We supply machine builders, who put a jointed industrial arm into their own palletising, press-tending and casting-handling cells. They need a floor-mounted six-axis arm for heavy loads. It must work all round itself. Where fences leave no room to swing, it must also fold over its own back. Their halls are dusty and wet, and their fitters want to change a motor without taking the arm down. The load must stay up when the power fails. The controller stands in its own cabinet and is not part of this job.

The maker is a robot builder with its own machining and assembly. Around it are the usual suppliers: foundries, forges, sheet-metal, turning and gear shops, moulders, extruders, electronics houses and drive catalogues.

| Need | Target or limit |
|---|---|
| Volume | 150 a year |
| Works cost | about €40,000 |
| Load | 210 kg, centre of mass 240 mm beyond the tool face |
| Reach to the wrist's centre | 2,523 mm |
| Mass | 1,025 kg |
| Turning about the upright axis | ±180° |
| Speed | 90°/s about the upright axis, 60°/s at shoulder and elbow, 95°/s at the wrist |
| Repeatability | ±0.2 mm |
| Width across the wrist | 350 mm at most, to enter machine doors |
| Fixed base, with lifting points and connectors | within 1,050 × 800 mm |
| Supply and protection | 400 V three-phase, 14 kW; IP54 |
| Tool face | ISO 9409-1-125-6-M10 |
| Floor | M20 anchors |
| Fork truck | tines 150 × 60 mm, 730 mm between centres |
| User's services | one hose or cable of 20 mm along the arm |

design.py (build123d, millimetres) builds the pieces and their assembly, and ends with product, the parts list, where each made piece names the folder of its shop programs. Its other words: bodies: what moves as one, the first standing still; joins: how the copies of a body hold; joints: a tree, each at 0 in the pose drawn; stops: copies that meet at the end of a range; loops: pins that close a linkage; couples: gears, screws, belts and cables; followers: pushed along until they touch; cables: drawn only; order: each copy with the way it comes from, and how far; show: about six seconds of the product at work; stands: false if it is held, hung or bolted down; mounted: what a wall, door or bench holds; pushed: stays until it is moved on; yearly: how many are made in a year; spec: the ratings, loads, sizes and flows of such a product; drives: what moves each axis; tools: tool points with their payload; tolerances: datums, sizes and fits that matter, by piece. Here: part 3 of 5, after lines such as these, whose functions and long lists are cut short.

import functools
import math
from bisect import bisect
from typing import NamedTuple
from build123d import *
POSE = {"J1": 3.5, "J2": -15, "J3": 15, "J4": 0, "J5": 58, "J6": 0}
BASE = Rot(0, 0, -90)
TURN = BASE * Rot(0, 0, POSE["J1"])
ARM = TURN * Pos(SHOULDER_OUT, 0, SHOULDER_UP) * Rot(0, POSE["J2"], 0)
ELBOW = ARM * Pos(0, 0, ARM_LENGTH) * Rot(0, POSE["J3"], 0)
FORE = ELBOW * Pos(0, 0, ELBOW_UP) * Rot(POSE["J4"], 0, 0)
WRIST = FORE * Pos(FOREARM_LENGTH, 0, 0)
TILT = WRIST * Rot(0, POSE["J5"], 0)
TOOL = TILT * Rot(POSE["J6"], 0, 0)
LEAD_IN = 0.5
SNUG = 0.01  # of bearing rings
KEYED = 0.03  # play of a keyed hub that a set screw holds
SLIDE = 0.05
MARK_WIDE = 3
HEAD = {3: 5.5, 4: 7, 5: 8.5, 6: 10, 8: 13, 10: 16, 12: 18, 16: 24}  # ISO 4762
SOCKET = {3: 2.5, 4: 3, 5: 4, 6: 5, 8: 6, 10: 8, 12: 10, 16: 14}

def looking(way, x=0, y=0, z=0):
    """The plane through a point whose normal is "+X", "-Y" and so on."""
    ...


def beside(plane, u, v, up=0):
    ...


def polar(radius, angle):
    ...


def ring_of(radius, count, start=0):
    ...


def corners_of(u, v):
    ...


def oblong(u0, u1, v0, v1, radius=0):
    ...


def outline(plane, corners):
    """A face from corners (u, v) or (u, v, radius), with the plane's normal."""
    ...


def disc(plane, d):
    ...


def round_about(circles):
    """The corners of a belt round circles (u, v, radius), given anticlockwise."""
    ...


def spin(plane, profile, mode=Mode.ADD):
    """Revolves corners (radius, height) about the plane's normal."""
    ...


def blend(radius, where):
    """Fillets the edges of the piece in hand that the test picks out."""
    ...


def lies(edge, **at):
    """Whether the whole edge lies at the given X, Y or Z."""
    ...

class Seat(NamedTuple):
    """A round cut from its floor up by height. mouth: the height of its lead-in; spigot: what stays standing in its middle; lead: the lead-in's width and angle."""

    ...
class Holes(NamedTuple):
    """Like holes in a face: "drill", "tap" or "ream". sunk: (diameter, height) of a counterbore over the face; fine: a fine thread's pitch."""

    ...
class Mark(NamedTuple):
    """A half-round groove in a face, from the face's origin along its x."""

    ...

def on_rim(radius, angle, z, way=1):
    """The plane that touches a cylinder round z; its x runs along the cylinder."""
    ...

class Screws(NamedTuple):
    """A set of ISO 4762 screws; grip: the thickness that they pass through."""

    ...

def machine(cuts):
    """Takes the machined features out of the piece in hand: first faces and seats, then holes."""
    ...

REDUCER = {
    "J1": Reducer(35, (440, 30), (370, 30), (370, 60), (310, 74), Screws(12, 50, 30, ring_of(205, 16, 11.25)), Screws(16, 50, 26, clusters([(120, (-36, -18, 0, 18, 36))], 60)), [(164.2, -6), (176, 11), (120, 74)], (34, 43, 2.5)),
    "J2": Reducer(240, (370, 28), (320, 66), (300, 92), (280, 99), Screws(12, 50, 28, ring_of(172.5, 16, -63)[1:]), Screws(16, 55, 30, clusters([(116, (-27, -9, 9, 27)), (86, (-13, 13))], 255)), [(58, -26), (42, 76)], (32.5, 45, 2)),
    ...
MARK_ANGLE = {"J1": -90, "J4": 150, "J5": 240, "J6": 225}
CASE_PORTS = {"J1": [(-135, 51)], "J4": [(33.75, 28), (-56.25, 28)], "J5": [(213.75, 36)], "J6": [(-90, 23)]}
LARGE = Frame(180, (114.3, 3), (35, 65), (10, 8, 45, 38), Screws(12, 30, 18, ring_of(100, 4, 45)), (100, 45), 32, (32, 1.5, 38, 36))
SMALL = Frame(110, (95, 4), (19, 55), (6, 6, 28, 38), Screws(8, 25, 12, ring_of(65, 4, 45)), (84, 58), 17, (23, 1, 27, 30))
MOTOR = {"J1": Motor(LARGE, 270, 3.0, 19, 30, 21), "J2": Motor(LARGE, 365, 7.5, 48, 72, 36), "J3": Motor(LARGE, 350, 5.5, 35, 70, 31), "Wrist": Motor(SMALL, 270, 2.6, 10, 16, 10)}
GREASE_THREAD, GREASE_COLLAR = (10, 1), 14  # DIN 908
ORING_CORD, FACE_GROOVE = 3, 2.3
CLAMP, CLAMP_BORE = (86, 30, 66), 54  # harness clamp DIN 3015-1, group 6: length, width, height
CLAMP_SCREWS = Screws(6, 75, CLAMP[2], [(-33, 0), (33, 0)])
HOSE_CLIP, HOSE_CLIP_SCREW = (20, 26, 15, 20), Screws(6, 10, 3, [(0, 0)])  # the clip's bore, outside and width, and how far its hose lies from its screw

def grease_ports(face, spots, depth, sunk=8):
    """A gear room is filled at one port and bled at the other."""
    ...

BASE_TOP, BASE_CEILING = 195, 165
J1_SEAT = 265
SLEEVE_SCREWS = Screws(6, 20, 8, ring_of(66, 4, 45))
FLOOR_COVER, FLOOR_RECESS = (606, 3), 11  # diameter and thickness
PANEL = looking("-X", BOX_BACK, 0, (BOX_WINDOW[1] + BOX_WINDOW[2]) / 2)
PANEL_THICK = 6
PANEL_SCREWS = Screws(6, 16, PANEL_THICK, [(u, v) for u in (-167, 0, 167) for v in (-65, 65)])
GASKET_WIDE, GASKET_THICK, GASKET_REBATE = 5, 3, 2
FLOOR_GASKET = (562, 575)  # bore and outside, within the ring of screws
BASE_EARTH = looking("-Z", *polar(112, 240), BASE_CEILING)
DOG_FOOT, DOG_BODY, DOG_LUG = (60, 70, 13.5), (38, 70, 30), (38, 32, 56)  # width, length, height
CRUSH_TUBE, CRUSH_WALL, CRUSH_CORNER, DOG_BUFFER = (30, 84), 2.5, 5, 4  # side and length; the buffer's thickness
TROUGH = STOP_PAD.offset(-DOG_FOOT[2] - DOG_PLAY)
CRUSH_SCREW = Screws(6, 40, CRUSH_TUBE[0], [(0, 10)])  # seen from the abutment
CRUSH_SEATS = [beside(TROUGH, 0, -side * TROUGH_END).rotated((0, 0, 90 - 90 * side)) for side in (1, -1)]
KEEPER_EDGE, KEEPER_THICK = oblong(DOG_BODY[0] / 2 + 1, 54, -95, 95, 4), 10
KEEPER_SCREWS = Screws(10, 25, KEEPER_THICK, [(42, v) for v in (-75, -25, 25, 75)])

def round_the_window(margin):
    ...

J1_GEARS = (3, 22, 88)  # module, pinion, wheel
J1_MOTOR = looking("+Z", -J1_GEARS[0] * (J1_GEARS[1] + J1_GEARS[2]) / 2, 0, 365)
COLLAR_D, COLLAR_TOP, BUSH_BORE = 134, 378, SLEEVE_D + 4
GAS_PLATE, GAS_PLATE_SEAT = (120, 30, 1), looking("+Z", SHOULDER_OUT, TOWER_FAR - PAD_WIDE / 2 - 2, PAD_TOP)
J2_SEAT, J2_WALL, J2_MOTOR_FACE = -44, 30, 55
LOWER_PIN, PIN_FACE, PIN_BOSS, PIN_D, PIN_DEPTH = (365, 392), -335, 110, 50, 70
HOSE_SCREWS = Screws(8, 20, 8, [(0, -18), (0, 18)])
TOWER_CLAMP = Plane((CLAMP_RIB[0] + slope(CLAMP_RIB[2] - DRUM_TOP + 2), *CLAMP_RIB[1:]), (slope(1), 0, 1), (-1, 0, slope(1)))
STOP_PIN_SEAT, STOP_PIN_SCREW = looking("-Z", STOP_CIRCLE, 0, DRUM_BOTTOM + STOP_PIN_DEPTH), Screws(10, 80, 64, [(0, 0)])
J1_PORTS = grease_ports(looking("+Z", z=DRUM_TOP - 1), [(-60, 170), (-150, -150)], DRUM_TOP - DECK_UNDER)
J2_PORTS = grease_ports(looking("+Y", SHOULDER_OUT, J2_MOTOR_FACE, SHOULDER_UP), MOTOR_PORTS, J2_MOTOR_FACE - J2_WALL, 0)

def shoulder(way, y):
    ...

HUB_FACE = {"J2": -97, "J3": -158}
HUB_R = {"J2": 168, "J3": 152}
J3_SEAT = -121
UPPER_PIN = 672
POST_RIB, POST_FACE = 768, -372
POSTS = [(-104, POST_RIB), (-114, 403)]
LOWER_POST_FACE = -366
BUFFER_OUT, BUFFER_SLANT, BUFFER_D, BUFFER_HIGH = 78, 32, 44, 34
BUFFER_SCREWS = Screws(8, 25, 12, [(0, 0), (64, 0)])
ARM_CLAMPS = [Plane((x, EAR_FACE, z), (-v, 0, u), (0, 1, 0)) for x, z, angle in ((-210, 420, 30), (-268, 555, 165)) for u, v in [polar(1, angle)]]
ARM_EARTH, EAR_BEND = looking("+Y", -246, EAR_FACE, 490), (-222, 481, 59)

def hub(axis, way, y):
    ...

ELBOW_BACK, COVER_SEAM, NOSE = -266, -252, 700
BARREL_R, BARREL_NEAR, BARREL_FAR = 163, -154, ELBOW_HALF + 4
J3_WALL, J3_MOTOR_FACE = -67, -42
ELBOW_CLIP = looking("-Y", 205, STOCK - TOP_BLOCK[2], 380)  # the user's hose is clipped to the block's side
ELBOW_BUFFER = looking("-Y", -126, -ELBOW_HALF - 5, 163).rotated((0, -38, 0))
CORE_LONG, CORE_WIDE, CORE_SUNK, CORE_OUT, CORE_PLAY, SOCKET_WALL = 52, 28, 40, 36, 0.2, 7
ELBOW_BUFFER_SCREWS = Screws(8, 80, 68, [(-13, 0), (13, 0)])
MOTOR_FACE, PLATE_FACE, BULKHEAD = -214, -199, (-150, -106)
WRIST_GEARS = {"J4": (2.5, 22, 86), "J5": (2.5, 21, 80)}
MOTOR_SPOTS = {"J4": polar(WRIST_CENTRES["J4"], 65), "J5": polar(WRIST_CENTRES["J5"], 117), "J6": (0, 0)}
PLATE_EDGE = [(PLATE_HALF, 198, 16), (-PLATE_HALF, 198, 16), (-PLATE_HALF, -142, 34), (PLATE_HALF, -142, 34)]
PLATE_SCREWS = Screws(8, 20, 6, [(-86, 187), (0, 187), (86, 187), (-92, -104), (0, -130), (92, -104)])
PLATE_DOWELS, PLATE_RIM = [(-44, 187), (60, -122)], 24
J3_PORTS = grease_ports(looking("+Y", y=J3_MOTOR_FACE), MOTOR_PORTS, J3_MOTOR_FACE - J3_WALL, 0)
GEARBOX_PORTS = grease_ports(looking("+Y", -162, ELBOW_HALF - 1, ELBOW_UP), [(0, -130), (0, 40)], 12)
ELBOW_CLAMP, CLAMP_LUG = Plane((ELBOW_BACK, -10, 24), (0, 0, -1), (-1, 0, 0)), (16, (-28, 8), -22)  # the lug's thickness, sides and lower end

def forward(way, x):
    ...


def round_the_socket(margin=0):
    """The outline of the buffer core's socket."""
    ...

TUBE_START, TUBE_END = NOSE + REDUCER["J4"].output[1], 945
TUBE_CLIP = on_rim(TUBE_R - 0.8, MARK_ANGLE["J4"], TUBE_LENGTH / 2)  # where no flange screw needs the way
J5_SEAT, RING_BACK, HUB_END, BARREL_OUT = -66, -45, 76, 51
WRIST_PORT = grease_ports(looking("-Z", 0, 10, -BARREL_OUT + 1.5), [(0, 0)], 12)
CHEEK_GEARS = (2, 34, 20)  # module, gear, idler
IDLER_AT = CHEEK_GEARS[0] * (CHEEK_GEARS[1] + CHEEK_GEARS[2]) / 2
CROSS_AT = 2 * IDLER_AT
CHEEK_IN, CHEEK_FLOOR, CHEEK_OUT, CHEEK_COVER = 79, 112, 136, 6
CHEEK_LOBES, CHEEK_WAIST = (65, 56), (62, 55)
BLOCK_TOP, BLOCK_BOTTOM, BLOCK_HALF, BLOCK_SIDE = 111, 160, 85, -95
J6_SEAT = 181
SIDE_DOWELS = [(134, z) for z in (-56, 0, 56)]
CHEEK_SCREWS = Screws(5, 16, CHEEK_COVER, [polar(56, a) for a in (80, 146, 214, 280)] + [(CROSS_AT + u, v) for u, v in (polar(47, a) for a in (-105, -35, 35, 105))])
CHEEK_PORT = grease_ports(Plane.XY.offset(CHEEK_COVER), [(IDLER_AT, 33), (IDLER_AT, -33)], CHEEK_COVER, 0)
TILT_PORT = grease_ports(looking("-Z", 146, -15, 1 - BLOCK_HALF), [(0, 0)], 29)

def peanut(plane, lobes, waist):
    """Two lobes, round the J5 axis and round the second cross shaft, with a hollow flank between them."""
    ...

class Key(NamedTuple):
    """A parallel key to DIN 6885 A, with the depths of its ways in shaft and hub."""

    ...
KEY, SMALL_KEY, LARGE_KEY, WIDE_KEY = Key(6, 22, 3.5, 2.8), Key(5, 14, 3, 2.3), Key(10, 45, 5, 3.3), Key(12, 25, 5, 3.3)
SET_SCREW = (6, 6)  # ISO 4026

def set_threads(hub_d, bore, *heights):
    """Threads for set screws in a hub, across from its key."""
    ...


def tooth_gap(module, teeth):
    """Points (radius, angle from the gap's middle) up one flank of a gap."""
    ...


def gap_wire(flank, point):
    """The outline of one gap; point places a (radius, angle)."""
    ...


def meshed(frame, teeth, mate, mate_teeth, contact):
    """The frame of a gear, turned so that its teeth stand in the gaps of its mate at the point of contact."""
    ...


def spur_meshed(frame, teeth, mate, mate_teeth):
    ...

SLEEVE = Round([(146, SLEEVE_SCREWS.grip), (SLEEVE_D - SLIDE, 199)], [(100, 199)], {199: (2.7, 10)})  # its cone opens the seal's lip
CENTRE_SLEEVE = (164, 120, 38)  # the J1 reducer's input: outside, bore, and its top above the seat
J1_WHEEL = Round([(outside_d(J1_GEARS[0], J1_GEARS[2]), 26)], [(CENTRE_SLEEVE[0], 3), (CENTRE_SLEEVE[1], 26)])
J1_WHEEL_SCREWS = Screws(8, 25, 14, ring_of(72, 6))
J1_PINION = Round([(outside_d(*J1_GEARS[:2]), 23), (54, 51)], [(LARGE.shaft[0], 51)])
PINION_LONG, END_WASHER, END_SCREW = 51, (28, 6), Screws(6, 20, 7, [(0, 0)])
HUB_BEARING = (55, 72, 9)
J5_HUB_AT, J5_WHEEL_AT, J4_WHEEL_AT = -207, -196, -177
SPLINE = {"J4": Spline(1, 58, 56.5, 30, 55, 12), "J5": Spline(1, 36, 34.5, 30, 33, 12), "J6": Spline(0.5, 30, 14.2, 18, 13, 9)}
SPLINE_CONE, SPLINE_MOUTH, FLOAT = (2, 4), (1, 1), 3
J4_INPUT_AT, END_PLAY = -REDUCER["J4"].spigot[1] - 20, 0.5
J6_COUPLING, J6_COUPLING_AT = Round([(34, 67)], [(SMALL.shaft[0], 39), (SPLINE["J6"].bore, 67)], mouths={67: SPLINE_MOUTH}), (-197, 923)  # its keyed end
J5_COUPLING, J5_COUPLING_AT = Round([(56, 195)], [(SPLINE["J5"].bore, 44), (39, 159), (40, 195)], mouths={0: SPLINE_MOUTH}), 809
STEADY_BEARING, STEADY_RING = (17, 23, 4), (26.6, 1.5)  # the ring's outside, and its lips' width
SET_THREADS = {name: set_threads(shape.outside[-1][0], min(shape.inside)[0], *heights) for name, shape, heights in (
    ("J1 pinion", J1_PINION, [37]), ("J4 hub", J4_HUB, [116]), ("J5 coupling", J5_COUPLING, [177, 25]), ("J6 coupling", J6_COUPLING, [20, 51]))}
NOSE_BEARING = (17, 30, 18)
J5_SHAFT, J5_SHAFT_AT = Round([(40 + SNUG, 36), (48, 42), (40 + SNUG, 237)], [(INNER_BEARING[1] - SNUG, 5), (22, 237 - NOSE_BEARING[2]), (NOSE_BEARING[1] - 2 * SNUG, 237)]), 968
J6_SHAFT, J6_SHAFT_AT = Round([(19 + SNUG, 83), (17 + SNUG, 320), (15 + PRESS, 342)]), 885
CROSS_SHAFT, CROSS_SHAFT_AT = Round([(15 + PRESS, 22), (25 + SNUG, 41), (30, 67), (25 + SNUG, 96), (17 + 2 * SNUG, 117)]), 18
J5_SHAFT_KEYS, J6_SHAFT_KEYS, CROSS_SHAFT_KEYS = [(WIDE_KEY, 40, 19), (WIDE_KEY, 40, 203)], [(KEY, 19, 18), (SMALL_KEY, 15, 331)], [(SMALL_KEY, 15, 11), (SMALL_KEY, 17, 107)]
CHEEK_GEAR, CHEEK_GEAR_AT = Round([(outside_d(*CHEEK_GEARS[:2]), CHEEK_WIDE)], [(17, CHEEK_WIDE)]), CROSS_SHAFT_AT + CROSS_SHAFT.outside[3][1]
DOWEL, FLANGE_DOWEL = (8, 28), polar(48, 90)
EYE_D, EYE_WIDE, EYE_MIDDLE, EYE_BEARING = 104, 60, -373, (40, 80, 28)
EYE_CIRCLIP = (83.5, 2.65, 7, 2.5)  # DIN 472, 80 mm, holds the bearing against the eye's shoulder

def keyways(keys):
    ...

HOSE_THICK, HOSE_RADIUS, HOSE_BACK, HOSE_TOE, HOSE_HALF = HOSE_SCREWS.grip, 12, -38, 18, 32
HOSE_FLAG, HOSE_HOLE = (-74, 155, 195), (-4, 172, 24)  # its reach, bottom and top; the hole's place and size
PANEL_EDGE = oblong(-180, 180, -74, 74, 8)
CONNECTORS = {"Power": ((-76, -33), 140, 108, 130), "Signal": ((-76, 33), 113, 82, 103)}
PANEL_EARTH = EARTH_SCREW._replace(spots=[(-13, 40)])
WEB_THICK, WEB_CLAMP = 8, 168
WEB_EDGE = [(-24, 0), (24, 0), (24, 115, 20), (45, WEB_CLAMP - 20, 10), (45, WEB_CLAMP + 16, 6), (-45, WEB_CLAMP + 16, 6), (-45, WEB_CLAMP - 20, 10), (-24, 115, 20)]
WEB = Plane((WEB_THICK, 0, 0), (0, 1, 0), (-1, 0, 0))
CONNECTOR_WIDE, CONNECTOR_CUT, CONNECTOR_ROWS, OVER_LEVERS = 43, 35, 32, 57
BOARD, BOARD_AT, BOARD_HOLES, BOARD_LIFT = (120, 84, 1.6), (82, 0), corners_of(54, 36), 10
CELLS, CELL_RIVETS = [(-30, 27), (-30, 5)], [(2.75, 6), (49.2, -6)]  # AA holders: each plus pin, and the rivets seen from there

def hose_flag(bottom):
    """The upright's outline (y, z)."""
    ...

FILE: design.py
def make_hose_bracket():
    bend = HOSE_RADIUS + HOSE_THICK
    with BuildPart() as bracket:
        foot = [(HOSE_TOE, 0), (HOSE_TOE, HOSE_THICK), (HOSE_BACK + HOSE_THICK, HOSE_THICK, HOSE_RADIUS), (HOSE_BACK + HOSE_THICK, 30), (HOSE_BACK, 30), (HOSE_BACK, 0, bend)]
        extrude(outline(looking("-Y", y=HOSE_HALF), foot), 2 * HOSE_HALF)
        extrude(outline(looking("+X", HOSE_BACK), hose_flag(20)), HOSE_THICK)
        machine([HOSE_SCREWS.clear("screws", Plane.XY.offset(HOSE_THICK)), Holes("hose", looking("+X", HOSE_BACK + HOSE_THICK), [HOSE_HOLE[:2]], HOSE_HOLE[2], HOSE_THICK, through=True)])
    return bracket.part


def connector_screws(name):
    (u, v), _, _, spacing = CONNECTORS[name]
    return Screws(4, 10, 5, [(u + du, v + dv) for du, dv in corners_of(spacing / 2, CONNECTOR_ROWS / 2)])


def panel_windows():
    return [oblong(u - cut / 2, u + cut / 2, v - CONNECTOR_CUT / 2, v + CONNECTOR_CUT / 2, 3) for (u, v), _, cut, _ in CONNECTORS.values()]


# These threads go through the plate, so their screws and spacers are set in thread sealant; the earth goes by its serrated washer
def panel_threads():
    face = Plane.XY.offset(PANEL_THICK)
    spacers = Holes("spacers", face, [(BOARD_AT[0] + u, BOARD_AT[1] + v) for u, v in BOARD_HOLES], 3, PANEL_THICK, "tap", True)
    return [connector_screws(name).tapped("connector screws", face, PANEL_THICK) for name in CONNECTORS] + [spacers, PANEL_EARTH.tapped("earth screw", face, PANEL_THICK)]


def make_connector_plate():
    with BuildPart() as plate:
        extrude(outline(Plane.XY, PANEL_EDGE), PANEL_THICK)
        for window in panel_windows():
            extrude(outline(Plane.XY, window), PANEL_THICK, mode=Mode.SUBTRACT)
        machine([PANEL_SCREWS.clear("screws", Plane.XY.offset(PANEL_THICK)), *panel_threads()])
    return plate.part


def make_battery_board():
    with BuildPart() as board:
        extrude(outline(Plane.XY, oblong(-BOARD[0] / 2, BOARD[0] / 2, -BOARD[1] / 2, BOARD[1] / 2)), BOARD[2])
        top, rivets = Plane.XY.offset(BOARD[2]), [(x + u, y + v) for x, y in CELLS for u, v in CELL_RIVETS]
        machine([Holes("screws", top, BOARD_HOLES, 3.2, BOARD[2], through=True), Holes("rivets", top, rivets, 2.6, BOARD[2], through=True)])
    return board.part


def make_cheek_cover():
    with BuildPart() as cover:
        extrude(peanut(Plane.XY, CHEEK_LOBES, CHEEK_WAIST), CHEEK_COVER, dir=(0, 0, 1))
        machine([CHEEK_SCREWS.clear("screws", Plane.XY.offset(CHEEK_COVER)), CHEEK_PORT])
    return cover.part


PLATE_THICK = PLATE_FACE - MOTOR_FACE


PLATE_PASSAGE = 66


def plate_cuts():
    """The J6 motor's register is shallow; in front of it sits the sealed bearing that holds the wheels back and shuts the gear room."""
    back, cuts = Plane.XY.offset(PLATE_THICK), []
    for axis, (u, v) in MOTOR_SPOTS.items():
        seat, depth = beside(back, -u, v), SMALL.pilot[1] + 0.5 if axis == "J6" else PLATE_THICK + 0.5
        cuts += [Seat("motor register", seat.offset(-depth), SMALL.pilot[0], depth, depth), SMALL.screws.tapped("motor screws", seat, PLATE_THICK)]
    heads, bearing = Plane.XY.offset(PLATE_SCREWS.grip), PLATE_FACE - J5_HUB_AT + END_PLAY
    return cuts + [
        Seat("passage", looking("-Z", z=PLATE_THICK - SMALL.pilot[1]), PLATE_PASSAGE, PLATE_THICK - SMALL.pilot[1]),
        Seat("hub bearing", looking("-Z", z=bearing), HUB_BEARING[1] - SNUG, bearing, bearing),
        PLATE_SCREWS.clear("screws", heads, sunk=PLATE_THICK - PLATE_SCREWS.grip + 1),
        Holes("dowels", back, PLATE_DOWELS, DOWEL[0], PLATE_THICK, "ream", True),
    ]


def make_motor_plate():
    with BuildPart() as plate:
        extrude(outline(Plane.XY, PLATE_EDGE), PLATE_THICK)
        machine(plate_cuts())
    return plate.part


def round_the_middle(wide, long, radius=0):
    return oblong(-wide / 2, wide / 2, -long / 2, long / 2, radius)


def make_stop_dog():
    with BuildPart() as dog:
        for wide, long, high in (DOG_FOOT, DOG_BODY, DOG_LUG):
            extrude(outline(Plane.XY, round_the_middle(wide, long)), high)
    return dog.part


def core_holes():
    screws = ELBOW_BUFFER_SCREWS
    return screws.clear("screws", Plane.XY.offset(screws.grip), sunk=CORE_SUNK + CORE_OUT - screws.grip + 1)


def make_buffer_core():
    with BuildPart() as core:
        extrude(outline(Plane.XY, round_the_socket(-CORE_PLAY / 2)), CORE_SUNK + CORE_OUT)
        chamfer(edges().group_by(Axis.Z)[0], LEAD_IN)
        machine([core_holes()])
    return core.part


def keeper_holes():
    return KEEPER_SCREWS.clear("screws", Plane.XY.offset(KEEPER_THICK))


def make_dog_keeper():
    with BuildPart() as keeper:
        extrude(outline(Plane.XY, KEEPER_EDGE), KEEPER_THICK)
        machine([keeper_holes()])
    return keeper.part


def tube_hole():
    """The hole also starts the first fold."""
    return CRUSH_SCREW.clear("screw", looking("-Y", y=-CRUSH_TUBE[0] / 2))


def make_crush_tube():
    side, length = CRUSH_TUBE
    with BuildPart() as tube:
        extrude(outline(Plane.XY, round_the_middle(side, side, CRUSH_CORNER)), length)
        extrude(outline(Plane.XY, round_the_middle(side - 2 * CRUSH_WALL, side - 2 * CRUSH_WALL, CRUSH_CORNER - CRUSH_WALL)), length, mode=Mode.SUBTRACT)
        machine([tube_hole()])
    return tube.part


def web_threads():
    return CLAMP_SCREWS.tapped("clamp screws", beside(Plane.XY, 0, WEB_CLAMP, WEB_THICK), WEB_THICK)


def make_clamp_web():
    with BuildPart() as web:
        extrude(outline(Plane.XY, WEB_EDGE), WEB_THICK)
        machine([web_threads()])
    return web.part


def make_end_washer():
    d, thick = END_WASHER
    with BuildPart() as washer:
        extrude(disc(Plane.XY, d), thick)
        machine([END_SCREW.clear("screw", Plane.XY.offset(thick), thick)])
    return washer.part


# ---------------------------------------------------------------- bought units

# The motor plate, the wrist motors, the forearm's flanges and the cheek cover are bedded in flange sealant
ORING_GROOVE, ORING_AT = (2.4, 4), -4.5
MOTOR_SHOULDER = {LARGE.side: 8, SMALL.side: 5}
SIGNAL_PLUG = (17, 1, 21, 26)
SOCKET_LENGTH, PLUG_NUT = 13, 8


def steps_profile(steps, start):
    """Corners (radius, z) of steps (diameter, z at which it ends)."""
    ends = [start, *(z for _, z in steps)]
    return list(dict.fromkeys((d / 2, z) for k, (d, _) in enumerate(steps) for z in ends[k : k + 2]))


def pin_ring(unit):
    """Radius of the case's bore, and the band in which its pins and main bearings grip the carrier."""
    back, front = -unit.spigot[1], unit.nose[1]
    return min(unit.spigot[0] / 2 - 9, unit.output[0] / 2 - 2), back + (front - back) * 0.3, back + (front - back) * 0.7


def case_ports(axis):
    """J4's stand in its flange, the others' in the nose."""
    unit = REDUCER[axis]
    radius = (unit.flange if axis == "J4" else unit.nose)[0] / 2 - 0.6
    return [grease_ports(on_rim(radius, angle, z), [(0, 0)], radius - pin_ring(unit)[0] + 6, 1)._replace(sunk=(GREASE_COLLAR + 1, 1)) for angle, z in CASE_PORTS.get(axis, ())]


def reducer_case(axis):
    unit = REDUCER[axis]
    (flange, thick), (spigot, back), (nose, front), (bore, low, high) = unit.flange, unit.spigot, unit.nose, pin_ring(unit)
    spigot, (deep, wide) = spigot / 2 - SLIDE / 2, ORING_GROOVE
    groove = [(spigot, ORING_AT - wide / 2), (spigot - deep, ORING_AT - wide / 2), (spigot - deep, ORING_AT + wide / 2), (spigot, ORING_AT + wide / 2)]
    marks = [Mark("zero mark", on_rim(nose / 2, MARK_ANGLE[axis], front - 8), 10, MARK_WIDE)] if axis in MARK_ANGLE else []
    with BuildPart() as case:
        spin(Plane.XY, [(bore, -back), (spigot - 1, -back), (spigot, 1 - back), *groove, (spigot, 0), (flange / 2, 0), (flange / 2, thick - 1), (flange / 2 - 1, thick), (nose / 2, thick),
                        (nose / 2, front - 1), (nose / 2 - 1, front), (bore, front), (bore, high), (bore - 5, high), (bore - 5, low), (bore, low)])
        machine([unit.case_screws.clear("screws", Plane.XY.offset(thick)), *case_ports(axis), *marks])
    return case.part


def carrier_threads(axis):
    unit = REDUCER[axis]
    return unit.output_screws.tapped("output screws", Plane.XY.offset(unit.output[1]))


def reducer_carrier(axis):
    unit = REDUCER[axis]
    (bore, low, high), (output, face), back, front = pin_ring(unit), unit.output, -unit.spigot[1], unit.nose[1]
    r, output, gap = bore - 0.1, output / 2 - SLIDE / 2, 0.1
    pilot = [(unit.pilot[0] / 2 - SLIDE / 2, face), (unit.pilot[0] / 2 - SLIDE / 2, face + unit.pilot[1] - LEAD_IN), (unit.pilot[0] / 2 - LEAD_IN, face + unit.pilot[1]), (0, face + unit.pilot[1])] if unit.pilot else [(0, face)]
    with BuildPart() as carrier:
        spin(Plane.XY, [(0, back), (r, back), (r, low - gap), (r - 5, low - gap), (r - 5, high + gap), (r, high + gap), (r, front + gap), (output, front + gap), (output, face - LEAD_IN), (output - LEAD_IN, face), *pilot])
        spin(Plane.XY, [(0, back), *steps_profile(unit.room, back), (0, unit.room[-1][1])], Mode.SUBTRACT)
        machine([carrier_threads(axis)] + [Holes("dowel", Plane.XY.offset(face), [FLANGE_DOWEL], DOWEL[0], DOWEL[1] / 2 + 1, "ream")] * (axis == "J6"))
    return carrier.part


def centre_threads():
    return J1_WHEEL_SCREWS.tapped("wheel screws", looking("-Z", z=-CENTRE_SLEEVE[2]))


def key_in(key, d, z):
    """A key that is sold in its shaft."""
    way = key.way(d, z)
    extrude(outline(way.floor, way.corners), key.in_shaft + key.in_hub - 0.3)


# The input gears of J2 and J3 sit on their motors' shafts, and go in with the motors.
MOTOR_AT = {"J2": J2_SEAT - J2_MOTOR_FACE, "J3": J3_SEAT - J3_MOTOR_FACE}
SET_THREADS |= {f"{axis} reducer input": set_threads(56, LARGE.shaft[0], face + 30) for axis, face in MOTOR_AT.items()}


def input_shoulder(axis):
    return {"J5": J5_SEAT, "J6": CROSS_AT - J6_SEAT}[axis] + MITRE[axis].mounting


def input_keys(axis):
    return [(MITRE[axis].key, MITRE[axis].bore, input_shoulder(axis) - MITRE[axis].seat / 2)]


def reducer_input(axis):
    """The input gear of a reducer, with its bore or its shaft end."""
    with BuildPart() as gear:
        if axis == "J1":
            outside, bore, top = CENTRE_SLEEVE
            spin(Plane.XY, [(bore / 2, -top), (outside / 2 - LEAD_IN, -top), (outside / 2 - SLIDE / 2, LEAD_IN - top), (outside / 2 - SLIDE / 2, -5.9), (87.9, -5.9), (87.9, 10.9), (bore / 2, 10.9)])
            machine([centre_threads()])
        elif axis == "J4":
            spline, (wide, deep), step = SPLINE["J4"], SPLINE_MOUTH, REDUCER[axis].room[0][1] + 0.1
            start, end, bore = J4_INPUT_AT, J4_INPUT_AT + spline.length + spline.run_out + 2, spline.bore / 2
            spin(Plane.XY, [(bore + wide, start), (35, start), (35, step), (40.9, step), (40.9, 40.9), (25, 40.9), (25, end), (bore, end), (bore, start + deep)])
            spline.broach(start, end)
        elif axis in MOTOR_AT:
            face = MOTOR_AT[axis]
            start, end, tip = face + MOTOR_SHOULDER[LARGE.side], face + LARGE.shaft[1] + 1, REDUCER[axis].room[-1][1] - 1
            spin(Plane.XY, [(LARGE.shaft[0] / 2, start), (28, start), (28, end + 4), (20, end + 4), (20, tip), (0, tip), (0, end), (LARGE.shaft[0] / 2, end)])
            LARGE_KEY.broach(LARGE.shaft[0], start, end)
            machine([SET_THREADS[f"{axis} reducer input"]])
        else:
            mitre, shoulder_at, ((_, low), (collar, high), (_, tip)) = MITRE[axis], input_shoulder(axis), REDUCER[axis].room[-3:]
            steps = [(mitre.bore + mitre.fit, shoulder_at), (mitre.bore + 8, shoulder_at + 4), (24, low + 0.1), (collar - 0.2, high - 0.1), (24, tip - 1)]
            spin(Plane.XY, [(0, shoulder_at - mitre.seat), *steps_profile(steps, shoulder_at - mitre.seat), (0, tip - 1)])
            machine(keyways(input_keys(axis)))
    return gear.part


def o_ring_bore(axis):
    return round(REDUCER[axis].spigot[0] - 2 * ORING_GROOVE[0])


def make_o_ring(bore):
    with BuildPart() as ring:
        Torus((bore + ORING_CORD) / 2, ORING_CORD / 2)
    return ring.part


def motor_sockets(motor):
    """Where the power and the encoder plug are screwed on: planes on the sockets' ends."""
    frame, end = motor.frame, -motor.length
    cap, reach = frame.cap[0] / 2 + SOCKET_LENGTH, frame.side / 2 + SOCKET_LENGTH
    if frame is LARGE:
        return looking("-Y", 0, -reach, end + frame.cap[1] + 70), looking("-Y", 0, -cap, end + 20)
    return looking("-Y", 0, -cap, end + 42), looking("-Y", 0, -cap, end + 14)


def motor_inside(motor):
    """Radius of the stator's bore; z of the brake's two faces."""
    rear = motor.frame.cap[1] - motor.length
    return round(motor.frame.side * 0.29), rear + 6, rear + round(motor.frame.side * 0.26)


def motor_case(name):
    motor = MOTOR[name]
    frame, half, rear = motor.frame, motor.frame.side / 2, motor.frame.cap[1] - motor.length
    (bore, _, brake), neck, notch = motor_inside(motor), frame.shaft[0] / 2 + 4.1, frame.side / 2 - frame.notch
    groove = [(half, notch - 16), (half - 3, notch - 14), (half - 3, notch - 9), (half, notch - 7)] * (frame is LARGE)
    corner = [*((u, v, 0) for u, v in groove), (half, notch, 3), (notch, notch, frame.notch / 3), (notch, half, 3), *((v, u, 0) for u, v in groove[::-1])]
    body = [(u * c - v * s, u * s + v * c, r) for c, s in ((1, 0), (0, 1), (-1, 0), (0, -1)) for u, v, r in corner]
    with BuildPart() as case:
        extrude(outline(Plane.XY, oblong(-half, half, -half, half, frame.notch / 2)), -frame.screws.grip)
        extrude(outline(Plane.XY.offset(-frame.screws.grip), body), rear + frame.screws.grip)
        spin(Plane.XY, [(0, 0), (frame.pilot[0] / 2 - SLIDE / 2, 0), (frame.pilot[0] / 2 - SLIDE / 2, frame.pilot[1] - LEAD_IN), (frame.pilot[0] / 2 - LEAD_IN, frame.pilot[1]), (0, frame.pilot[1])])
        spin(Plane.XY, [(0, rear), (bore + 12, rear), (bore + 12, brake), (bore, brake), (bore, -26), (neck, -26), (neck, 9), (0, 9)], Mode.SUBTRACT)
        machine([frame.screws.clear("screws", looking("-Z", z=-frame.screws.grip))])
        if frame is LARGE:
            extrude(disc(motor_sockets(motor)[0], frame.plug[0]), -SOCKET_LENGTH - 2)
    return case.part


def motor_brake(name):
    """Coil, springs and plates, round the rotor's friction disc."""
    motor = MOTOR[name]
    (bore, rear, front), neck = motor_inside(motor), motor.frame.shaft[0] / 2 + 4.1
    with BuildPart() as brake:
        spin(Plane.XY, [(neck, rear), (bore + 12, rear), (bore + 12, front), (neck, front), (neck, rear + 10.2), (bore + 1, rear + 10.2), (bore + 1, rear + 4.8), (neck, rear + 4.8)])
    return brake.part


def motor_encoder(name):
    motor = MOTOR[name]
    frame, end, (power, signal) = motor.frame, -motor.length, motor_sockets(motor)
    cap, rear = frame.cap[0] / 2, end + frame.cap[1]
    with BuildPart() as encoder:
        spin(Plane.XY, [(0, end), (cap, end, 6), (cap, rear), (motor_inside(motor)[0] + 12, rear), (motor_inside(motor)[0] + 12, rear + 6), (26, rear + 6), (26, rear - 24), (0, rear - 24)])
        extrude(disc(signal, SIGNAL_PLUG[0]), -SOCKET_LENGTH - 5)
        if frame is SMALL:
            extrude(disc(power, frame.plug[0]), -SOCKET_LENGTH - 5)
    return encoder.part


def shaft_thread():
    """A small motor's shaft has the centre thread of DIN 332 D."""
    return END_SCREW.tapped("centre thread", Plane.XY.offset(SMALL.shaft[1]))


def motor_rotor(name):
    motor = MOTOR[name]
    frame, (bore, rear, front) = motor.frame, motor_inside(motor)
    shaft, neck, tip = frame.shaft[0] / 2 - KEYED / 2, frame.shaft[0] / 2 + 4, frame.shaft[1]
    length, middle = frame.key[2:]
    with BuildPart() as rotor:
        steps = [(46, rear - 20), (12, rear), (2 * neck, rear + 5), (2 * bore, rear + 10), (2 * neck, front + 0.2), (2 * bore - 1, -26.2), (2 * neck, MOTOR_SHOULDER[frame.side])]
        spin(Plane.XY, [(0, rear - 22), *steps_profile(steps, rear - 22), (shaft, MOTOR_SHOULDER[frame.side]), (shaft, tip - LEAD_IN), (shaft - LEAD_IN, tip), (0, tip)])
        key_in((LARGE_KEY if frame is LARGE else KEY)._replace(length=length), frame.shaft[0], middle)
        machine([shaft_thread()] * (frame is SMALL))
    return rotor.part


def plug_outlet(size):
    """Reach and height of an angled plug's outlet."""
    return size[2] / 2 + 9, size[3] - size[2] / 2


def make_plug(size):
    thread, _, nut, height = size
    reach, middle = plug_outlet(size)
    with BuildPart() as plug:
        spin(Plane.XY, [(thread / 2, -PLUG_NUT), (nut / 2, -PLUG_NUT), (nut / 2, 4), (nut / 2 - 1, 4), (nut / 2 - 1, height, nut / 3), (0, height), (0, 0), (thread / 2, 0)])
        extrude(disc(looking("+X", 0, 0, middle), nut * 0.6), reach)
    return plug.part


class Mitre(NamedTuple):
    """A stock mitre gear: z = 0 is the shoulder behind its shims, and its cones meet at z = mounting."""

    module: int
    teeth: int
    face: int
    mounting: int
    hub: int
    shim: int  # outside diameter, DIN 988
    bore: int
    seat: int
    key: Key
    fit: float  # what the reducer's input shaft has over its bore


# No anvil reaches the J6 reducer's input, so its gear slides on over the key and is locked by a set screw; the teeth thrust it against its shims.
MITRE = {"J5": Mitre(3, 26, 15, 71, 58, 50, 40, 31, WIDE_KEY, SNUG), "J6": Mitre(2, 22, 10, 40, 30, 21, 15, 22, SMALL_KEY, -KEYED)}
LONG_MITRE = MITRE["J5"]._replace(mounting=MITRE["J5"].mounting + NOSE_BEARING[2], seat=MITRE["J5"].seat + NOSE_BEARING[2])
SET_THREADS["J5 mitre gear"] = SET_THREADS["J5 long mitre gear"] = set_threads(MITRE["J5"].hub, MITRE["J5"].bore, 22)
SET_THREADS["J6 mitre gear"] = set_threads(MITRE["J6"].hub, MITRE["J6"].bore, 8)
SHIMS = 2  # each pack is made up between 0.5 and 3.5 mm, in steps of 0.1, to the measured distance from its shoulder to the crossing of the axes


def make_shim_pack(axis):
    with BuildPart() as pack:
        spin(Plane.XY, oblong(MITRE[axis].bore / 2 + SLIDE, MITRE[axis].shim / 2, 0, SHIMS))
    return pack.part


def make_mitre_gear(gear):
    pitch, lean = gear.module * gear.teeth / 2, math.sqrt(0.5)
    cone, toe = pitch / lean, 1 - gear.face * lean / pitch

    def on_back_cone(radius, angle, size):
        """A point of the spur gear that the back cone unrolls to, scaled toward the apex."""
        out = (radius - cone) * lean
        return Vector(*polar(size * (pitch + out), angle / lean), gear.mounting - size * (pitch - out))

    tip, back, toe_tip, front = ((p.X, p.Z) for p in (on_back_cone(cone + gear.module * k, 0, size) for size in (1, toe) for k in (1, -2.4)))
    flank = tooth_gap(gear.module, gear.teeth / lean)
    gap = Solid.make_loft([gap_wire(flank, functools.partial(on_back_cone, size=size)) for size in (1.1, toe - 0.08)], ruled=True)
    with BuildPart() as mitre:
        spin(Plane.XY, [(gear.bore / 2, SHIMS + LEAD_IN), (gear.bore / 2 + LEAD_IN, SHIMS), (gear.hub / 2, SHIMS), (gear.hub / 2, back[1]), back, tip, toe_tip, front, (gear.bore / 2, front[1])])
        gear.key.broach(gear.bore, -1, gear.mounting)
        machine([SET_THREADS["J5 mitre gear" if gear.key == WIDE_KEY else "J6 mitre gear"]])
        add([Rot(0, 0, 360 * (k + 0.5) / gear.teeth) * gap for k in range(gear.teeth)], mode=Mode.SUBTRACT)
    return mitre.part


def bearing_ring(size, outer):
    """The balls or rollers and the seals are drawn as one with the outer ring."""
    bore, outside, width = size
    race, land = ((bore + share * (outside - bore)) / 2 for share in (0.32, 0.68))
    with BuildPart() as ring:
        if outer:
            spin(Plane.XY, [(race + 0.1, 0.3), (land, 0.3), (land, 0), (outside / 2, 0, 0.6), (outside / 2, width, 0.6), (land, width), (land, width - 0.3), (race + 0.1, width - 0.3)])
        else:
            spin(Plane.XY, [(bore / 2, 0, 0.6), (race, 0), (race, width), (bore / 2, width, 0.6)])
    return ring.part


def make_steady_ring():
    (_, seat, width), (outside, lip) = STEADY_BEARING, STEADY_RING
    r, edge = seat / 2, seat / 2 - lip / 2
    with BuildPart() as ring:
        spin(Plane.XY, [(edge, -lip), (outside / 2, -lip, lip), (outside / 2, width + lip, lip), (edge, width + lip), (edge, width), (r, width), (r, 0), (edge, 0)])
    return ring.part


def make_lip_seal(size):
    bore, outside, width = size
    with BuildPart() as seal:
        spin(Plane.XY, [(outside / 2, 0), (outside / 2, width), (outside / 2 - 2, width), (outside / 2 - 2, 2), (bore / 2 + 2.5, 2), (bore / 2 + 2.5, width - 1), (bore / 2, width - 3), (bore / 2 + 1, 0)])
    return seal.part


def make_wiper_ring():
    recess, lip, gap = REDUCER["J3"].flange[0] / 2 + 1.5, HUB_R["J3"] - 4, BARREL_NEAR - HUB_FACE["J3"] - 0.2
    with BuildPart() as ring:
        spin(Plane.XY, [(recess - 1.5, -5), (recess, -5), (recess, 0), (recess + 1, 0), (recess + 1, gap), (lip, gap), (lip, 0), (recess - 1.5, 0)])
    return ring.part


def make_circlip(size, on_shaft=False):
    groove, _, breadth, thick = size
    with BuildPart() as clip:
        spin(Plane.XY, oblong(groove / 2 + (breadth if on_shaft else -breadth), groove / 2, 0, thick))
        extrude(outline(Plane.XY, oblong(0, groove, -4, 4)), thick, mode=Mode.SUBTRACT)
    return clip.part


def make_key(key):
    with BuildPart() as piece:
        extrude(outline(Plane.XY, key.way(0, 0).corners), round(key.in_shaft + key.in_hub - 0.3))
    return piece.part


def hex_socket(top, across, depth):
    extrude(outline(Plane.XY.offset(top), ring_of(across / math.sqrt(3), 6)), -depth, mode=Mode.SUBTRACT)


@functools.cache
def cap_screw(size, length):
    head, tip = HEAD[size] / 2, 0.6
    with BuildPart() as screw:
        spin(Plane.XY, [(0, -length), (size / 2 - tip, -length), (size / 2, tip - length), (size / 2, 0), (head, 0), (head, 0.9 * size), (head - 0.09 * size, size), (0, size)])
        hex_socket(size, SOCKET[size], 0.55 * size)
    return screw.part


def screwed(frame, face, screws):
    return [frame * place * cap_screw(screws.size, screws.length) for place in screws.places(face)]


def make_rod(d, start, end):
    """A dowel or a stud."""
    tip = max(0.8, d / 10)
    with BuildPart() as rod:
        spin(Plane.XY, [(0, start), (d / 2 - tip, start), (d / 2, start + tip), (d / 2, end - tip), (d / 2 - tip, end), (0, end)])
    return rod.part


def make_dog_buffer():
    side, shank = CRUSH_TUBE[0], CRUSH_TUBE[0] - 2 * CRUSH_WALL + 1
    with BuildPart() as buffer:
        extrude(outline(Plane.XY, round_the_middle(side - 1, side - 1, CRUSH_CORNER)), DOG_BUFFER)
        extrude(outline(Plane.XY, round_the_middle(shank, shank, CRUSH_CORNER - CRUSH_WALL + 0.5)), -12)
    return buffer.part


def make_harness_clamp():
    """One of its two halves, which are shut round an insert; the harness runs along y."""
    length, wide, high = CLAMP
    with BuildPart() as clamp:
        extrude(outline(Plane.XY, round_the_middle(length, wide, 6)), high / 2)
        extrude(disc(looking("+Y", z=high / 2), CLAMP_BORE), wide, both=True, mode=Mode.SUBTRACT)
        machine([CLAMP_SCREWS.clear("screws", Plane.XY.offset(high))])
    return clamp.part


def make_set_screw():
    d, length = SET_SCREW
    with BuildPart() as screw:
        spin(Plane.XY, [(0, -length), (0.4 * d, -length), (d / 2, 0.1 * d - length), (d / 2, 0), (0, 0)])
        hex_socket(0, d / 2, 0.39 * length)
    return screw.part


def make_grease_plug():
    r, collar = GREASE_THREAD[0] / 2, GREASE_COLLAR / 2
    with BuildPart() as plug:
        spin(Plane.XY, [(0, -8), (r, -8), (r, 0), (collar, 0), (collar, 3), (0, 3)])
        hex_socket(3, 5, 5)
    return plug.part


def make_spacer():
    with BuildPart() as spacer:
        extrude(outline(Plane.XY, ring_of(5.5 / math.sqrt(3), 6)), BOARD_LIFT)
        extrude(disc(Plane.XY, 3), -PANEL_THICK)
        extrude(disc(Plane.XY.offset(BOARD_LIFT), 3), -7, mode=Mode.SUBTRACT)
    return spacer.part


def make_gas_plate():
    """It says that the balancer's gas must be let out before the J2 motor comes off."""
    long, wide, thick = GAS_PLATE
    with BuildPart() as plate:
        extrude(outline(Plane.XY, round_the_middle(long, wide, 3)), thick)
    return plate.part


def make_hose_clip():
    """The hose runs along x, beside the screw."""
    bore, outside, wide, out = HOSE_CLIP
    end, thick = looking("+X", -wide / 2), HOSE_CLIP_SCREW.grip
    middle = beside(end, out, outside / 2 + LEAD_IN)
    with BuildPart() as clip:
        extrude(outline(end, oblong(-8, out - 4, 0, thick)), wide)
        extrude(disc(middle, outside), wide)
        extrude(disc(middle, bore), wide, mode=Mode.SUBTRACT)
        machine([HOSE_CLIP_SCREW.clear("screw", Plane.XY.offset(thick))])
    return clip.part


def make_panel_gasket():
    with BuildPart() as gasket:
        extrude(outline(Plane.XY, round_the_window(GASKET_WIDE - 0.3)), GASKET_THICK)
        extrude(outline(Plane.XY, round_the_window(0)), GASKET_THICK, mode=Mode.SUBTRACT)
    return gasket.part


def make_floor_gasket():
    bore, outside = FLOOR_GASKET
    with BuildPart() as gasket:
        extrude(disc(Plane.XY, outside), GASKET_THICK)
        extrude(disc(Plane.XY, bore), GASKET_THICK, mode=Mode.SUBTRACT)
    return gasket.part


CONNECTOR_BACK = -24


def make_connector(name):
    (u, v), length, cut, _ = CONNECTORS[name]
    screws = connector_screws(name)
    with BuildPart() as connector:
        extrude(outline(Plane.XY, oblong(-length / 2, length / 2, -CONNECTOR_WIDE / 2, CONNECTOR_WIDE / 2, 4)), screws.grip)
        extrude(outline(Plane.XY, oblong(-cut / 2 - 5, cut / 2 + 5, -CONNECTOR_WIDE / 2 + 1, CONNECTOR_WIDE / 2 - 1, 5)), 28)
        extrude(outline(Plane.XY, oblong(-cut / 2 + 1, cut / 2 - 1, -CONNECTOR_CUT / 2 + 1, CONNECTOR_CUT / 2 - 1, 3)), CONNECTOR_BACK)
        extrude(outline(Plane.XY.offset(28), oblong(-cut / 2, cut / 2, -CONNECTOR_CUT / 2 + 1, CONNECTOR_CUT / 2 - 1, 3)), -16, mode=Mode.SUBTRACT)
        for du, dv in corners_of(cut / 2 - 16, (OVER_LEVERS + CONNECTOR_WIDE) / 4 - 1):
            extrude(outline(looking("+Z", du, dv, 12), oblong(-14, 14, -4.5, 4.5, 2)), 26)  # the cheeks of the two locking levers
        machine([screws.clear("screws", looking("+Z", -u, -v, screws.grip))])
    return connector.part


POWER_CABLE, ENCODER_CABLE = {"J1": 15, "J2": 15, "J3": 15, "J4": 11, "J5": 11, "J6": 11}, 7
EARTH_CABLE = 5
# Where each axis' power and encoder cable lies in the bundle in the base, and the earth leads of the arm and of the base
BUNDLE_LANE = {axis: (polar(10 if POWER_CABLE[axis] > 11 else 19, power), polar(22, signal)) for axis, power, signal in zip(POSE, (180, 60, -60, 0, -120, 120), (159, 39, -39, -81, 201, 81))}
EARTH_LANES = [polar(22, -60), polar(22, 60)]
SLEEVE_SPREAD = 1.8  # they are spread out in the bush
# And in the conduits
CONDUIT_LANE = {"J3": ((0, 0), polar(15, 225)), "J4": (polar(15, 0), polar(15, 45)), "J5": (polar(15, 180), polar(15, 315)), "J6": (polar(15, 90), polar(15, 135))}
CONDUIT_EARTH = polar(15, 270)
SLEEVE_FOOT, BUSH_SPAN, LINER_SPAN = BASE_CEILING - SLEEVE_SCREWS.grip, (-20, 3), (-6, 16)
BUSH_SQUEEZE, INSERT_SQUEEZE = 5, 4  # on their diameters; this shuts their slits on the cables
INSERT_COLLAR, INSERT_END, SOCKET_END = 64, 20, 50  # the collars' diameter; from the clamp's middle to their faces, and to the mouth of a conduit's socket


def spread(lane):
    return tuple(SLEEVE_SPREAD * v for v in lane)


def cable_holes(lanes, earths, low, high):
    sizes = [(lane, d) for axis, pair in lanes.items() for lane, d in zip(pair, (POWER_CABLE[axis], ENCODER_CABLE))] + [(lane, EARTH_CABLE) for lane in earths]
    return [Holes("cable", Plane.XY.offset(high), [lane], d, high - low, through=True) for lane, d in sizes]


def clamp_insert(lanes, earths, end):
    """A harness clamp squeezes it on to each cable, and stands between its two collars."""
    r, collar, half = (CLAMP_BORE + INSERT_SQUEEZE) / 2, INSERT_COLLAR / 2, CLAMP[1] / 2
    with BuildPart() as insert:
        spin(Plane.XY, [(0, -INSERT_END), (collar, -INSERT_END, 2), (collar, -half), (r, -half), (r, half), (collar, half), (collar, end, 2), (0, end)])
        machine([*cable_holes(lanes, earths, -INSERT_END, INSERT_END), *[Seat("socket", Plane.XY.offset(INSERT_END), CLAMP_BORE, end)] * (end > INSERT_END)])
    return insert.part


def make_clamp_insert():
    return clamp_insert(BUNDLE_LANE, EARTH_LANES, INSERT_END)


# Ribs in its socket lock into the conduit's corrugations, and neither are drawn
def make_conduit_end():
    return clamp_insert(CONDUIT_LANE, [CONDUIT_EARTH], SOCKET_END)


def make_cable_bush():
    """It grips and seals the harness in the turntable's collar."""
    (low, high), r = BUSH_SPAN, (BUSH_BORE + BUSH_SQUEEZE) / 2
    with BuildPart() as bush:
        spin(Plane.XY, [(0, low), (r - 4, low), (r, low + 8), (r, 0), (r + 3, 0), (r + 3, high), (0, high)])
        machine(cable_holes({axis: map(spread, pair) for axis, pair in BUNDLE_LANE.items()}, [spread(EARTH_LANES[0])], low, high))
    return bush.part

def make_sleeve_liner():
    """The harness slides round it into the sleeve."""
    (low, high), r = LINER_SPAN, SLEEVE.inside[0][0] / 2
    with BuildPart() as liner:
        spin(Plane.XY, [(r - 4, low, 5), (r + 6, low, 2), (r + 6, 0), (r, 0), (r, high - 1), (r - 1, high), (r - 4, high, 2)])
    return liner.part


LOCK_WASHER, LUG_THICK, LUG_BARREL = (5.3, 10, 0.6), 1, (7, 12, 24)  # the barrel's diameter, and from and to along the lug


def make_lock_washer():
    bore, outside, thick = LOCK_WASHER
    with BuildPart() as washer:
        extrude(outline(Plane.XY, [polar(outside / 2 - k % 2, 15 * k) for k in range(24)]), thick)
        extrude(disc(Plane.XY, bore), thick, mode=Mode.SUBTRACT)
    return washer.part


def make_earth_lug():
    d, start, end = LUG_BARREL
    with BuildPart() as lug:
        extrude(outline(Plane.XY, round_about([(0, 0, LOCK_WASHER[1] / 2), (start + 2, 0, 2)])), LUG_THICK)
        extrude(disc(looking("+X", start, 0, d / 2 - 0.3), d), end - start)
        extrude(disc(Plane.XY, LOCK_WASHER[0]), LUG_THICK, mode=Mode.SUBTRACT)
    return lug.part


def make_shoulder_buffer():
    r = BUFFER_D / 2
    with BuildPart() as buffer:
        extrude(outline(Plane.XY, oblong(0, BUFFER_SCREWS.spots[1][0], 4 - r, r - 4)), BUFFER_HIGH / 2)
        for spot in BUFFER_SCREWS.spots:
            spin(beside(Plane.XY, *spot), [(0, 0), (r, 0), (r, BUFFER_HIGH, 6), (0, BUFFER_HIGH)])
        machine([BUFFER_SCREWS.clear("screws", Plane.XY.offset(BUFFER_SCREWS.grip), sunk=BUFFER_HIGH)])
    return buffer.part


def make_elbow_buffer():
    with BuildPart() as buffer:
        extrude(outline(Plane.XY, [(-32, 0, 14), (-18, -23, 14), (18, -23, 14), (32, 0, 14), (18, 23, 14), (-18, 23, 14)]), 40)
        blend(3, lambda e: lies(e, Z=40))
        extrude(outline(Plane.XY, round_the_socket(-CORE_PLAY / 2)), CORE_OUT, mode=Mode.SUBTRACT)
        machine([ELBOW_BUFFER_SCREWS.clear("screws", Plane.XY.offset(ELBOW_BUFFER_SCREWS.grip - CORE_SUNK), sunk=20)])
    return buffer.part


# The nitrogen cylinder: its z runs from the lower pin to the upper one. It pushes with 19 kN at full length and 29 kN at J2 = 90,
# and has stroke in hand when the iron lugs meet.
BARREL_D, BARREL_SPAN, GAS_BORE, ROD_D = 88, (78, 518), (68, 125, 485), 40
ROD_LENGTH, PISTON_LONG, ROD_NECK = 432, 25, 66
FOOT_THREAD = (36, 2, 30)  # diameter, pitch, length
LOW_PIN = TURN * looking("-Y", LOWER_PIN[0], EYE_MIDDLE, LOWER_PIN[1]).location
HIGH_PIN = ARM * looking("-Y", 0, EYE_MIDDLE, UPPER_PIN).location
PIN_SPAN = HIGH_PIN.position - LOW_PIN.position
BALANCER = Plane(LOW_PIN.position, Plane(TURN).y_dir.cross(PIN_SPAN), PIN_SPAN).location


def eye(way, neck):
    """An eye round the y axis, with its neck toward +z or -z."""
    with BuildPart() as piece:
        side = looking("-Y", y=-EYE_WIDE / 2)
        extrude(disc(side, EYE_D), -EYE_WIDE)
        extrude(outline(side, oblong(-29, 29, *sorted((0, way * neck)), 4)), -EYE_WIDE)
        blend(10, lambda e: e.length == EYE_WIDE and abs(e.center().X) < 30 and 30 < way * e.center().Z < EYE_D / 2)
        blend(2, lambda e: lies(e, Y=EYE_WIDE / 2) or lies(e, Y=-EYE_WIDE / 2))
        extrude(disc(side, 70), -EYE_WIDE, mode=Mode.SUBTRACT)
        extrude(disc(looking("-Y", y=EYE_BEARING[2] / 2), EYE_BEARING[1] - SNUG), EYE_WIDE, mode=Mode.SUBTRACT)
        extrude(disc(looking("-Y", y=-EYE_BEARING[2] / 2), EYE_CIRCLIP[0]), EYE_CIRCLIP[1], mode=Mode.SUBTRACT)
    return piece.part


def make_balancer_foot():
    with BuildPart() as foot:
        add(eye(1, BARREL_SPAN[0] - 4))
        extrude(disc(Plane.XY.offset(BARREL_SPAN[0]), BARREL_D - 6), -20)
        extrude(disc(Plane.XY.offset(BARREL_SPAN[0]), FOOT_THREAD[0]), FOOT_THREAD[2])
    return foot.part


def make_balancer_barrel():
    (start, end), (bore, low, high) = BARREL_SPAN, GAS_BORE
    with BuildPart() as barrel:
        spin(Plane.XY, [(0, start), (BARREL_D / 2, start, 3), (BARREL_D / 2, end, 3), (ROD_D / 2 + SLIDE, end), (ROD_D / 2 + SLIDE, high), (bore / 2, high), (bore / 2, low), (0, low)])
        extrude(disc(Plane.XY.offset(start), FOOT_THREAD[0]), FOOT_THREAD[2] + 4, mode=Mode.SUBTRACT)
    return barrel.part


def make_balancer_rod():
    with BuildPart() as rod:
        add(eye(-1, ROD_NECK))
        piston = GAS_BORE[0] / 2 - SLIDE
        spin(looking("-Z"), [(0, ROD_NECK - 4), (ROD_D / 2, ROD_NECK - 4), (ROD_D / 2, ROD_LENGTH), (piston, ROD_LENGTH), (piston, ROD_LENGTH + PISTON_LONG), (0, ROD_LENGTH + PISTON_LONG)])
    return rod.part


# ---------------------------------------------------------------- where the drives stand


def along(frame, x):
    """On a frame's x axis, with z forward."""
    return frame * looking("+X", x).location


FLIP = Rot(180, 0, 0)
CASE = {"J1": TURN * looking("-Z", z=J1_SEAT).location, "J2": TURN * shoulder("-Y", J2_SEAT).location, "J3": ELBOW * looking("-Y", y=J3_SEAT).location,
        "J4": ELBOW * forward("+X", NOSE).location, "J5": WRIST * looking("-Y", y=J5_SEAT).location, "J6": along(TILT, J6_SEAT)}
CARRIER = {"J1": BASE * looking("-Z", z=J1_SEAT).location, "J2": ARM * hub("J2", "-Y", J2_SEAT).location, "J3": ARM * hub("J3", "-Y", J3_SEAT).location,
           "J4": along(FORE, NOSE), "J5": TILT * looking("-Y", y=J5_SEAT).location, "J6": along(TOOL, J6_SEAT)}
STATOR = {"J1": TURN * J1_MOTOR.location * FLIP, "J2": TURN * shoulder("-Y", J2_MOTOR_FACE).location, "J3": ELBOW * looking("-Y", y=J3_MOTOR_FACE).location,
          **{axis: ELBOW * beside(forward("+X", MOTOR_FACE), *spot).location for axis, spot in MOTOR_SPOTS.items()}}
KIND = {"J1": "J1", "J2": "J2", "J3": "J3", "J4": "Wrist", "J5": "Wrist", "J6": "Wrist"}
CENTRE_WHEEL = CASE["J1"] * looking("-Z", z=J1_WHEEL.inside[0][1] - CENTRE_SLEEVE[2]).location
J1_PINION_AT = spur_meshed(STATOR["J1"] * Pos(0, 0, MOTOR_SHOULDER[LARGE.side] + J1_PINION.length) * FLIP, J1_GEARS[1], CENTRE_WHEEL, J1_GEARS[2])
WHEEL_AT = {"J4": along(FORE, J4_WHEEL_AT), "J5": along(FORE, J5_WHEEL_AT)}
PINION_AT = {axis: spur_meshed(STATOR[axis] * Pos(0, 0, MOTOR_SHOULDER[SMALL.side]), pinion, WHEEL_AT[axis], wheel) for axis, (_, pinion, wheel) in WRIST_GEARS.items()}
ROTOR = {**STATOR, "J1": J1_PINION_AT * FLIP * Pos(0, 0, -MOTOR_SHOULDER[LARGE.side] - J1_PINION.length), **{axis: place * Pos(0, 0, -MOTOR_SHOULDER[SMALL.side]) for axis, place in PINION_AT.items()}}


def mitre_meshed(frame, mate, gear):
    """gear: the mate's sizes."""
    apex = (mate * Pos(0, 0, gear.mounting)).position
    return meshed(frame, gear.teeth, mate, gear.teeth, apex - Plane(frame).z_dir - Plane(mate).z_dir)


J5_MITRES = [along(WRIST, -LONG_MITRE.mounting)]
J5_MITRES.append(mitre_meshed(WRIST * looking("+Y", y=-MITRE["J5"].mounting).location, J5_MITRES[0], LONG_MITRE))
J6_MITRES = [along(WRIST, -MITRE["J6"].mounting)]
J6_MITRES.append(mitre_meshed(WRIST * looking("-Y", y=MITRE["J6"].mounting).location, J6_MITRES[0], MITRE["J6"]))
CROSS = [J6_MITRES[1] * FLIP * Pos(0, 0, CROSS_SHAFT_AT - MITRE["J6"].mounting)]
IDLER_PLACE = spur_meshed(TILT * looking("+Y", IDLER_AT, CHEEK_GEAR_AT).location, CHEEK_GEARS[2], CROSS[0], CHEEK_GEARS[1])
CROSS.append(spur_meshed(TILT * looking("+Y", CROSS_AT, CROSS_SHAFT_AT).location, CHEEK_GEARS[1], IDLER_PLACE, CHEEK_GEARS[2]))
J6_MITRES.append(CROSS[1] * Pos(0, 0, MITRE["J6"].mounting - CROSS_SHAFT_AT) * FLIP)
J6_MITRES.append(mitre_meshed(TILT * looking("-X", CROSS_AT + MITRE["J6"].mounting).location, J6_MITRES[2], MITRE["J6"]))
INPUT = {**CASE, "J5": J5_MITRES[1] * FLIP * Pos(0, 0, -J5_SEAT - MITRE["J5"].mounting), "J6": J6_MITRES[3] * FLIP * Pos(0, 0, J6_SEAT - CROSS_AT - MITRE["J6"].mounting)}
# Each angled plug is turned so that its cable leaves toward the harness.
PLUG_TURN = {"J1": (0, -45), "J2": (180, 180), "J3": (180, 180), "J4": (50, 10), "J5": (130, 170), "J6": (120, 140)}
PLUGS = {axis: [STATOR[axis] * socket.location * Rot(0, 0, turn) for socket, turn in zip(motor_sockets(MOTOR[KIND[axis]]), PLUG_TURN[axis])] for axis in STATOR}
PINS = [pin * Pos(0, 0, EYE_MIDDLE - PIN_FACE - PIN_DEPTH) for pin in (LOW_PIN, HIGH_PIN)]
CAPS = [pin * Pos(0, 0, EYE_BEARING[2] / 2) for pin in (LOW_PIN, HIGH_PIN)]
MOTOR_RINGS = [STATOR[axis] * Pos(0, 0, FACE_GROOVE / 2) for axis in ("J1", "J2", "J3")]
POST_SEATS = [ARM * looking("-Y", x, y, z).location for (x, z), y in zip(POSTS, (POST_FACE, LOWER_POST_FACE))]
FLOOR_PLACE = BASE * looking("-Z", z=FLOOR_RECESS).location
PANEL_PLACE = BASE * PANEL.location
BOARD_PLACE = PANEL_PLACE * Pos(*BOARD_AT, -BOARD_LIFT) * FLIP
LUG_PLACES = [seat * Pos(0, 0, LOCK_WASHER[2]) * Rot(0, 0, turn) for seat, turn in (
    (PANEL_PLACE * Pos(*PANEL_EARTH.spots[0]) * FLIP, 90), (BASE * BASE_EARTH.location, 150), (ARM * ARM_EARTH.location, 0))]
BOARD_SCREWS = Screws(3, 6, BOARD[2], BOARD_HOLES)
PLATE_PLACE = ELBOW * forward("-X", PLATE_FACE).location
CHEEK_PLACE = TILT * looking("+Y", y=CHEEK_OUT).location
PORT_SETS = [(TURN, J1_PORTS), (TURN, J2_PORTS), (ELBOW, J3_PORTS), (ELBOW, GEARBOX_PORTS), (WRIST, WRIST_PORT), (CHEEK_PLACE, CHEEK_PORT), (TILT, TILT_PORT)]
PORTS = [frame * beside(ports.face, *spot).location for frame, ports in PORT_SETS + [(CASE[axis], ports) for axis in CASE_PORTS for ports in case_ports(axis)] for spot in ports.spots]
CLAMP_PLACES = [PANEL_PLACE * beside(WEB, 0, WEB_CLAMP, WEB_THICK).location, TURN * TOWER_CLAMP.location, *(ARM * seat.location for seat in ARM_CLAMPS), ELBOW * ELBOW_CLAMP.location]
# A conduit's socket faces along the harness at the start of a loop, and against it at the end.
INSERT_WAYS = (1, 1, -1, 1, -1)
INSERT_PLACES = [place * Plane((0, 0, CLAMP[2] / 2), (-way, 0, 0) if n else (0, 0, -1), (0, way, 0)).location for n, (place, way) in enumerate(zip(CLAMP_PLACES, INSERT_WAYS))]
CORE_PLACE = ELBOW * ELBOW_BUFFER.offset(-CORE_SUNK).location
HOSE_CLIP_PLACES = [ELBOW * ELBOW_CLIP.location, along(FORE, TUBE_START) * TUBE_CLIP.location]
DOG_PLACE, STOP_PIN_PLACE = BASE * TROUGH.location, TURN * STOP_PIN_SEAT.location
CRUSH_PLACES = [BASE * seat.location * Plane((0, 0, CRUSH_TUBE[0] / 2), (1, 0, 0), (0, 1, 0)).location for seat in CRUSH_SEATS]
DOWEL_PLACES = [PLATE_PLACE * Pos(*spot, -13) for spot in PLATE_DOWELS] + [TILT * beside(looking("-Y", y=BLOCK_SIDE + 14), *spot).location for spot in SIDE_DOWELS]
DOWEL_PLACES.append(CARRIER["J6"] * Pos(*FLANGE_DOWEL, REDUCER["J6"].output[1] - DOWEL[1] / 2))
J6_COUPLINGS = [along(FORE, J6_COUPLING_AT[0]), along(FORE, J6_COUPLING_AT[1]) * FLIP]


def set_screw_place(frame, hub_name, shaft, hole=0):
    """Its tip bears on the shaft."""
    return frame * looking("-X", -shaft / 2 - SET_SCREW[1], 0, SET_THREADS[hub_name].spots[hole][1]).location


SET_PLACES = [set_screw_place(*hub) for hub in (
    (J1_PINION_AT, "J1 pinion", LARGE.shaft[0]), (along(FORE, J5_COUPLING_AT), "J5 coupling", MITRE["J5"].bore),
    *((place, "J5 mitre gear", MITRE["J5"].bore) for place in J5_MITRES), *((place, "J6 coupling", SMALL.shaft[0]) for place in J6_COUPLINGS), *((INPUT[axis], f"{axis} reducer input", LARGE.shaft[0]) for axis in MOTOR_AT),
    (along(FORE, J4_WHEEL_AT), "J4 hub", SPLINE["J4"].d), (along(FORE, J5_COUPLING_AT), "J5 coupling", SPLINE["J5"].d, 1), (J6_COUPLINGS[1], "J6 coupling", SPLINE["J6"].d, 1),
    (J6_MITRES[3], "J6 mitre gear", MITRE["J6"].bore))]


def case_screws(axis):
    return screwed(CASE[axis], Plane.XY.offset(REDUCER[axis].flange[1]), REDUCER[axis].case_screws)


def carrier_screws(axis):
    unit = REDUCER[axis]
    return screwed(CARRIER[axis], Plane.XY.offset(unit.output[1] + unit.output_screws.grip), unit.output_screws)


def motor_screws(*axes):
    screws = MOTOR[KIND[axes[0]]].frame.screws
    return [screw for axis in axes for screw in screwed(STATOR[axis], looking("-Z", z=-screws.grip), screws)]


def at(places, piece):
    return [place * piece for place in places]


def key_places(key):
    shafts = [(along(FORE, J5_SHAFT_AT), J5_SHAFT_KEYS), (along(FORE, J6_SHAFT_AT), J6_SHAFT_KEYS)] + [(place, CROSS_SHAFT_KEYS) for place in CROSS] + [(INPUT[axis], input_keys(axis)) for axis in MITRE]
    return [place * key.place(d, z) for place, keys in shafts for size, d, z in keys if size == key]
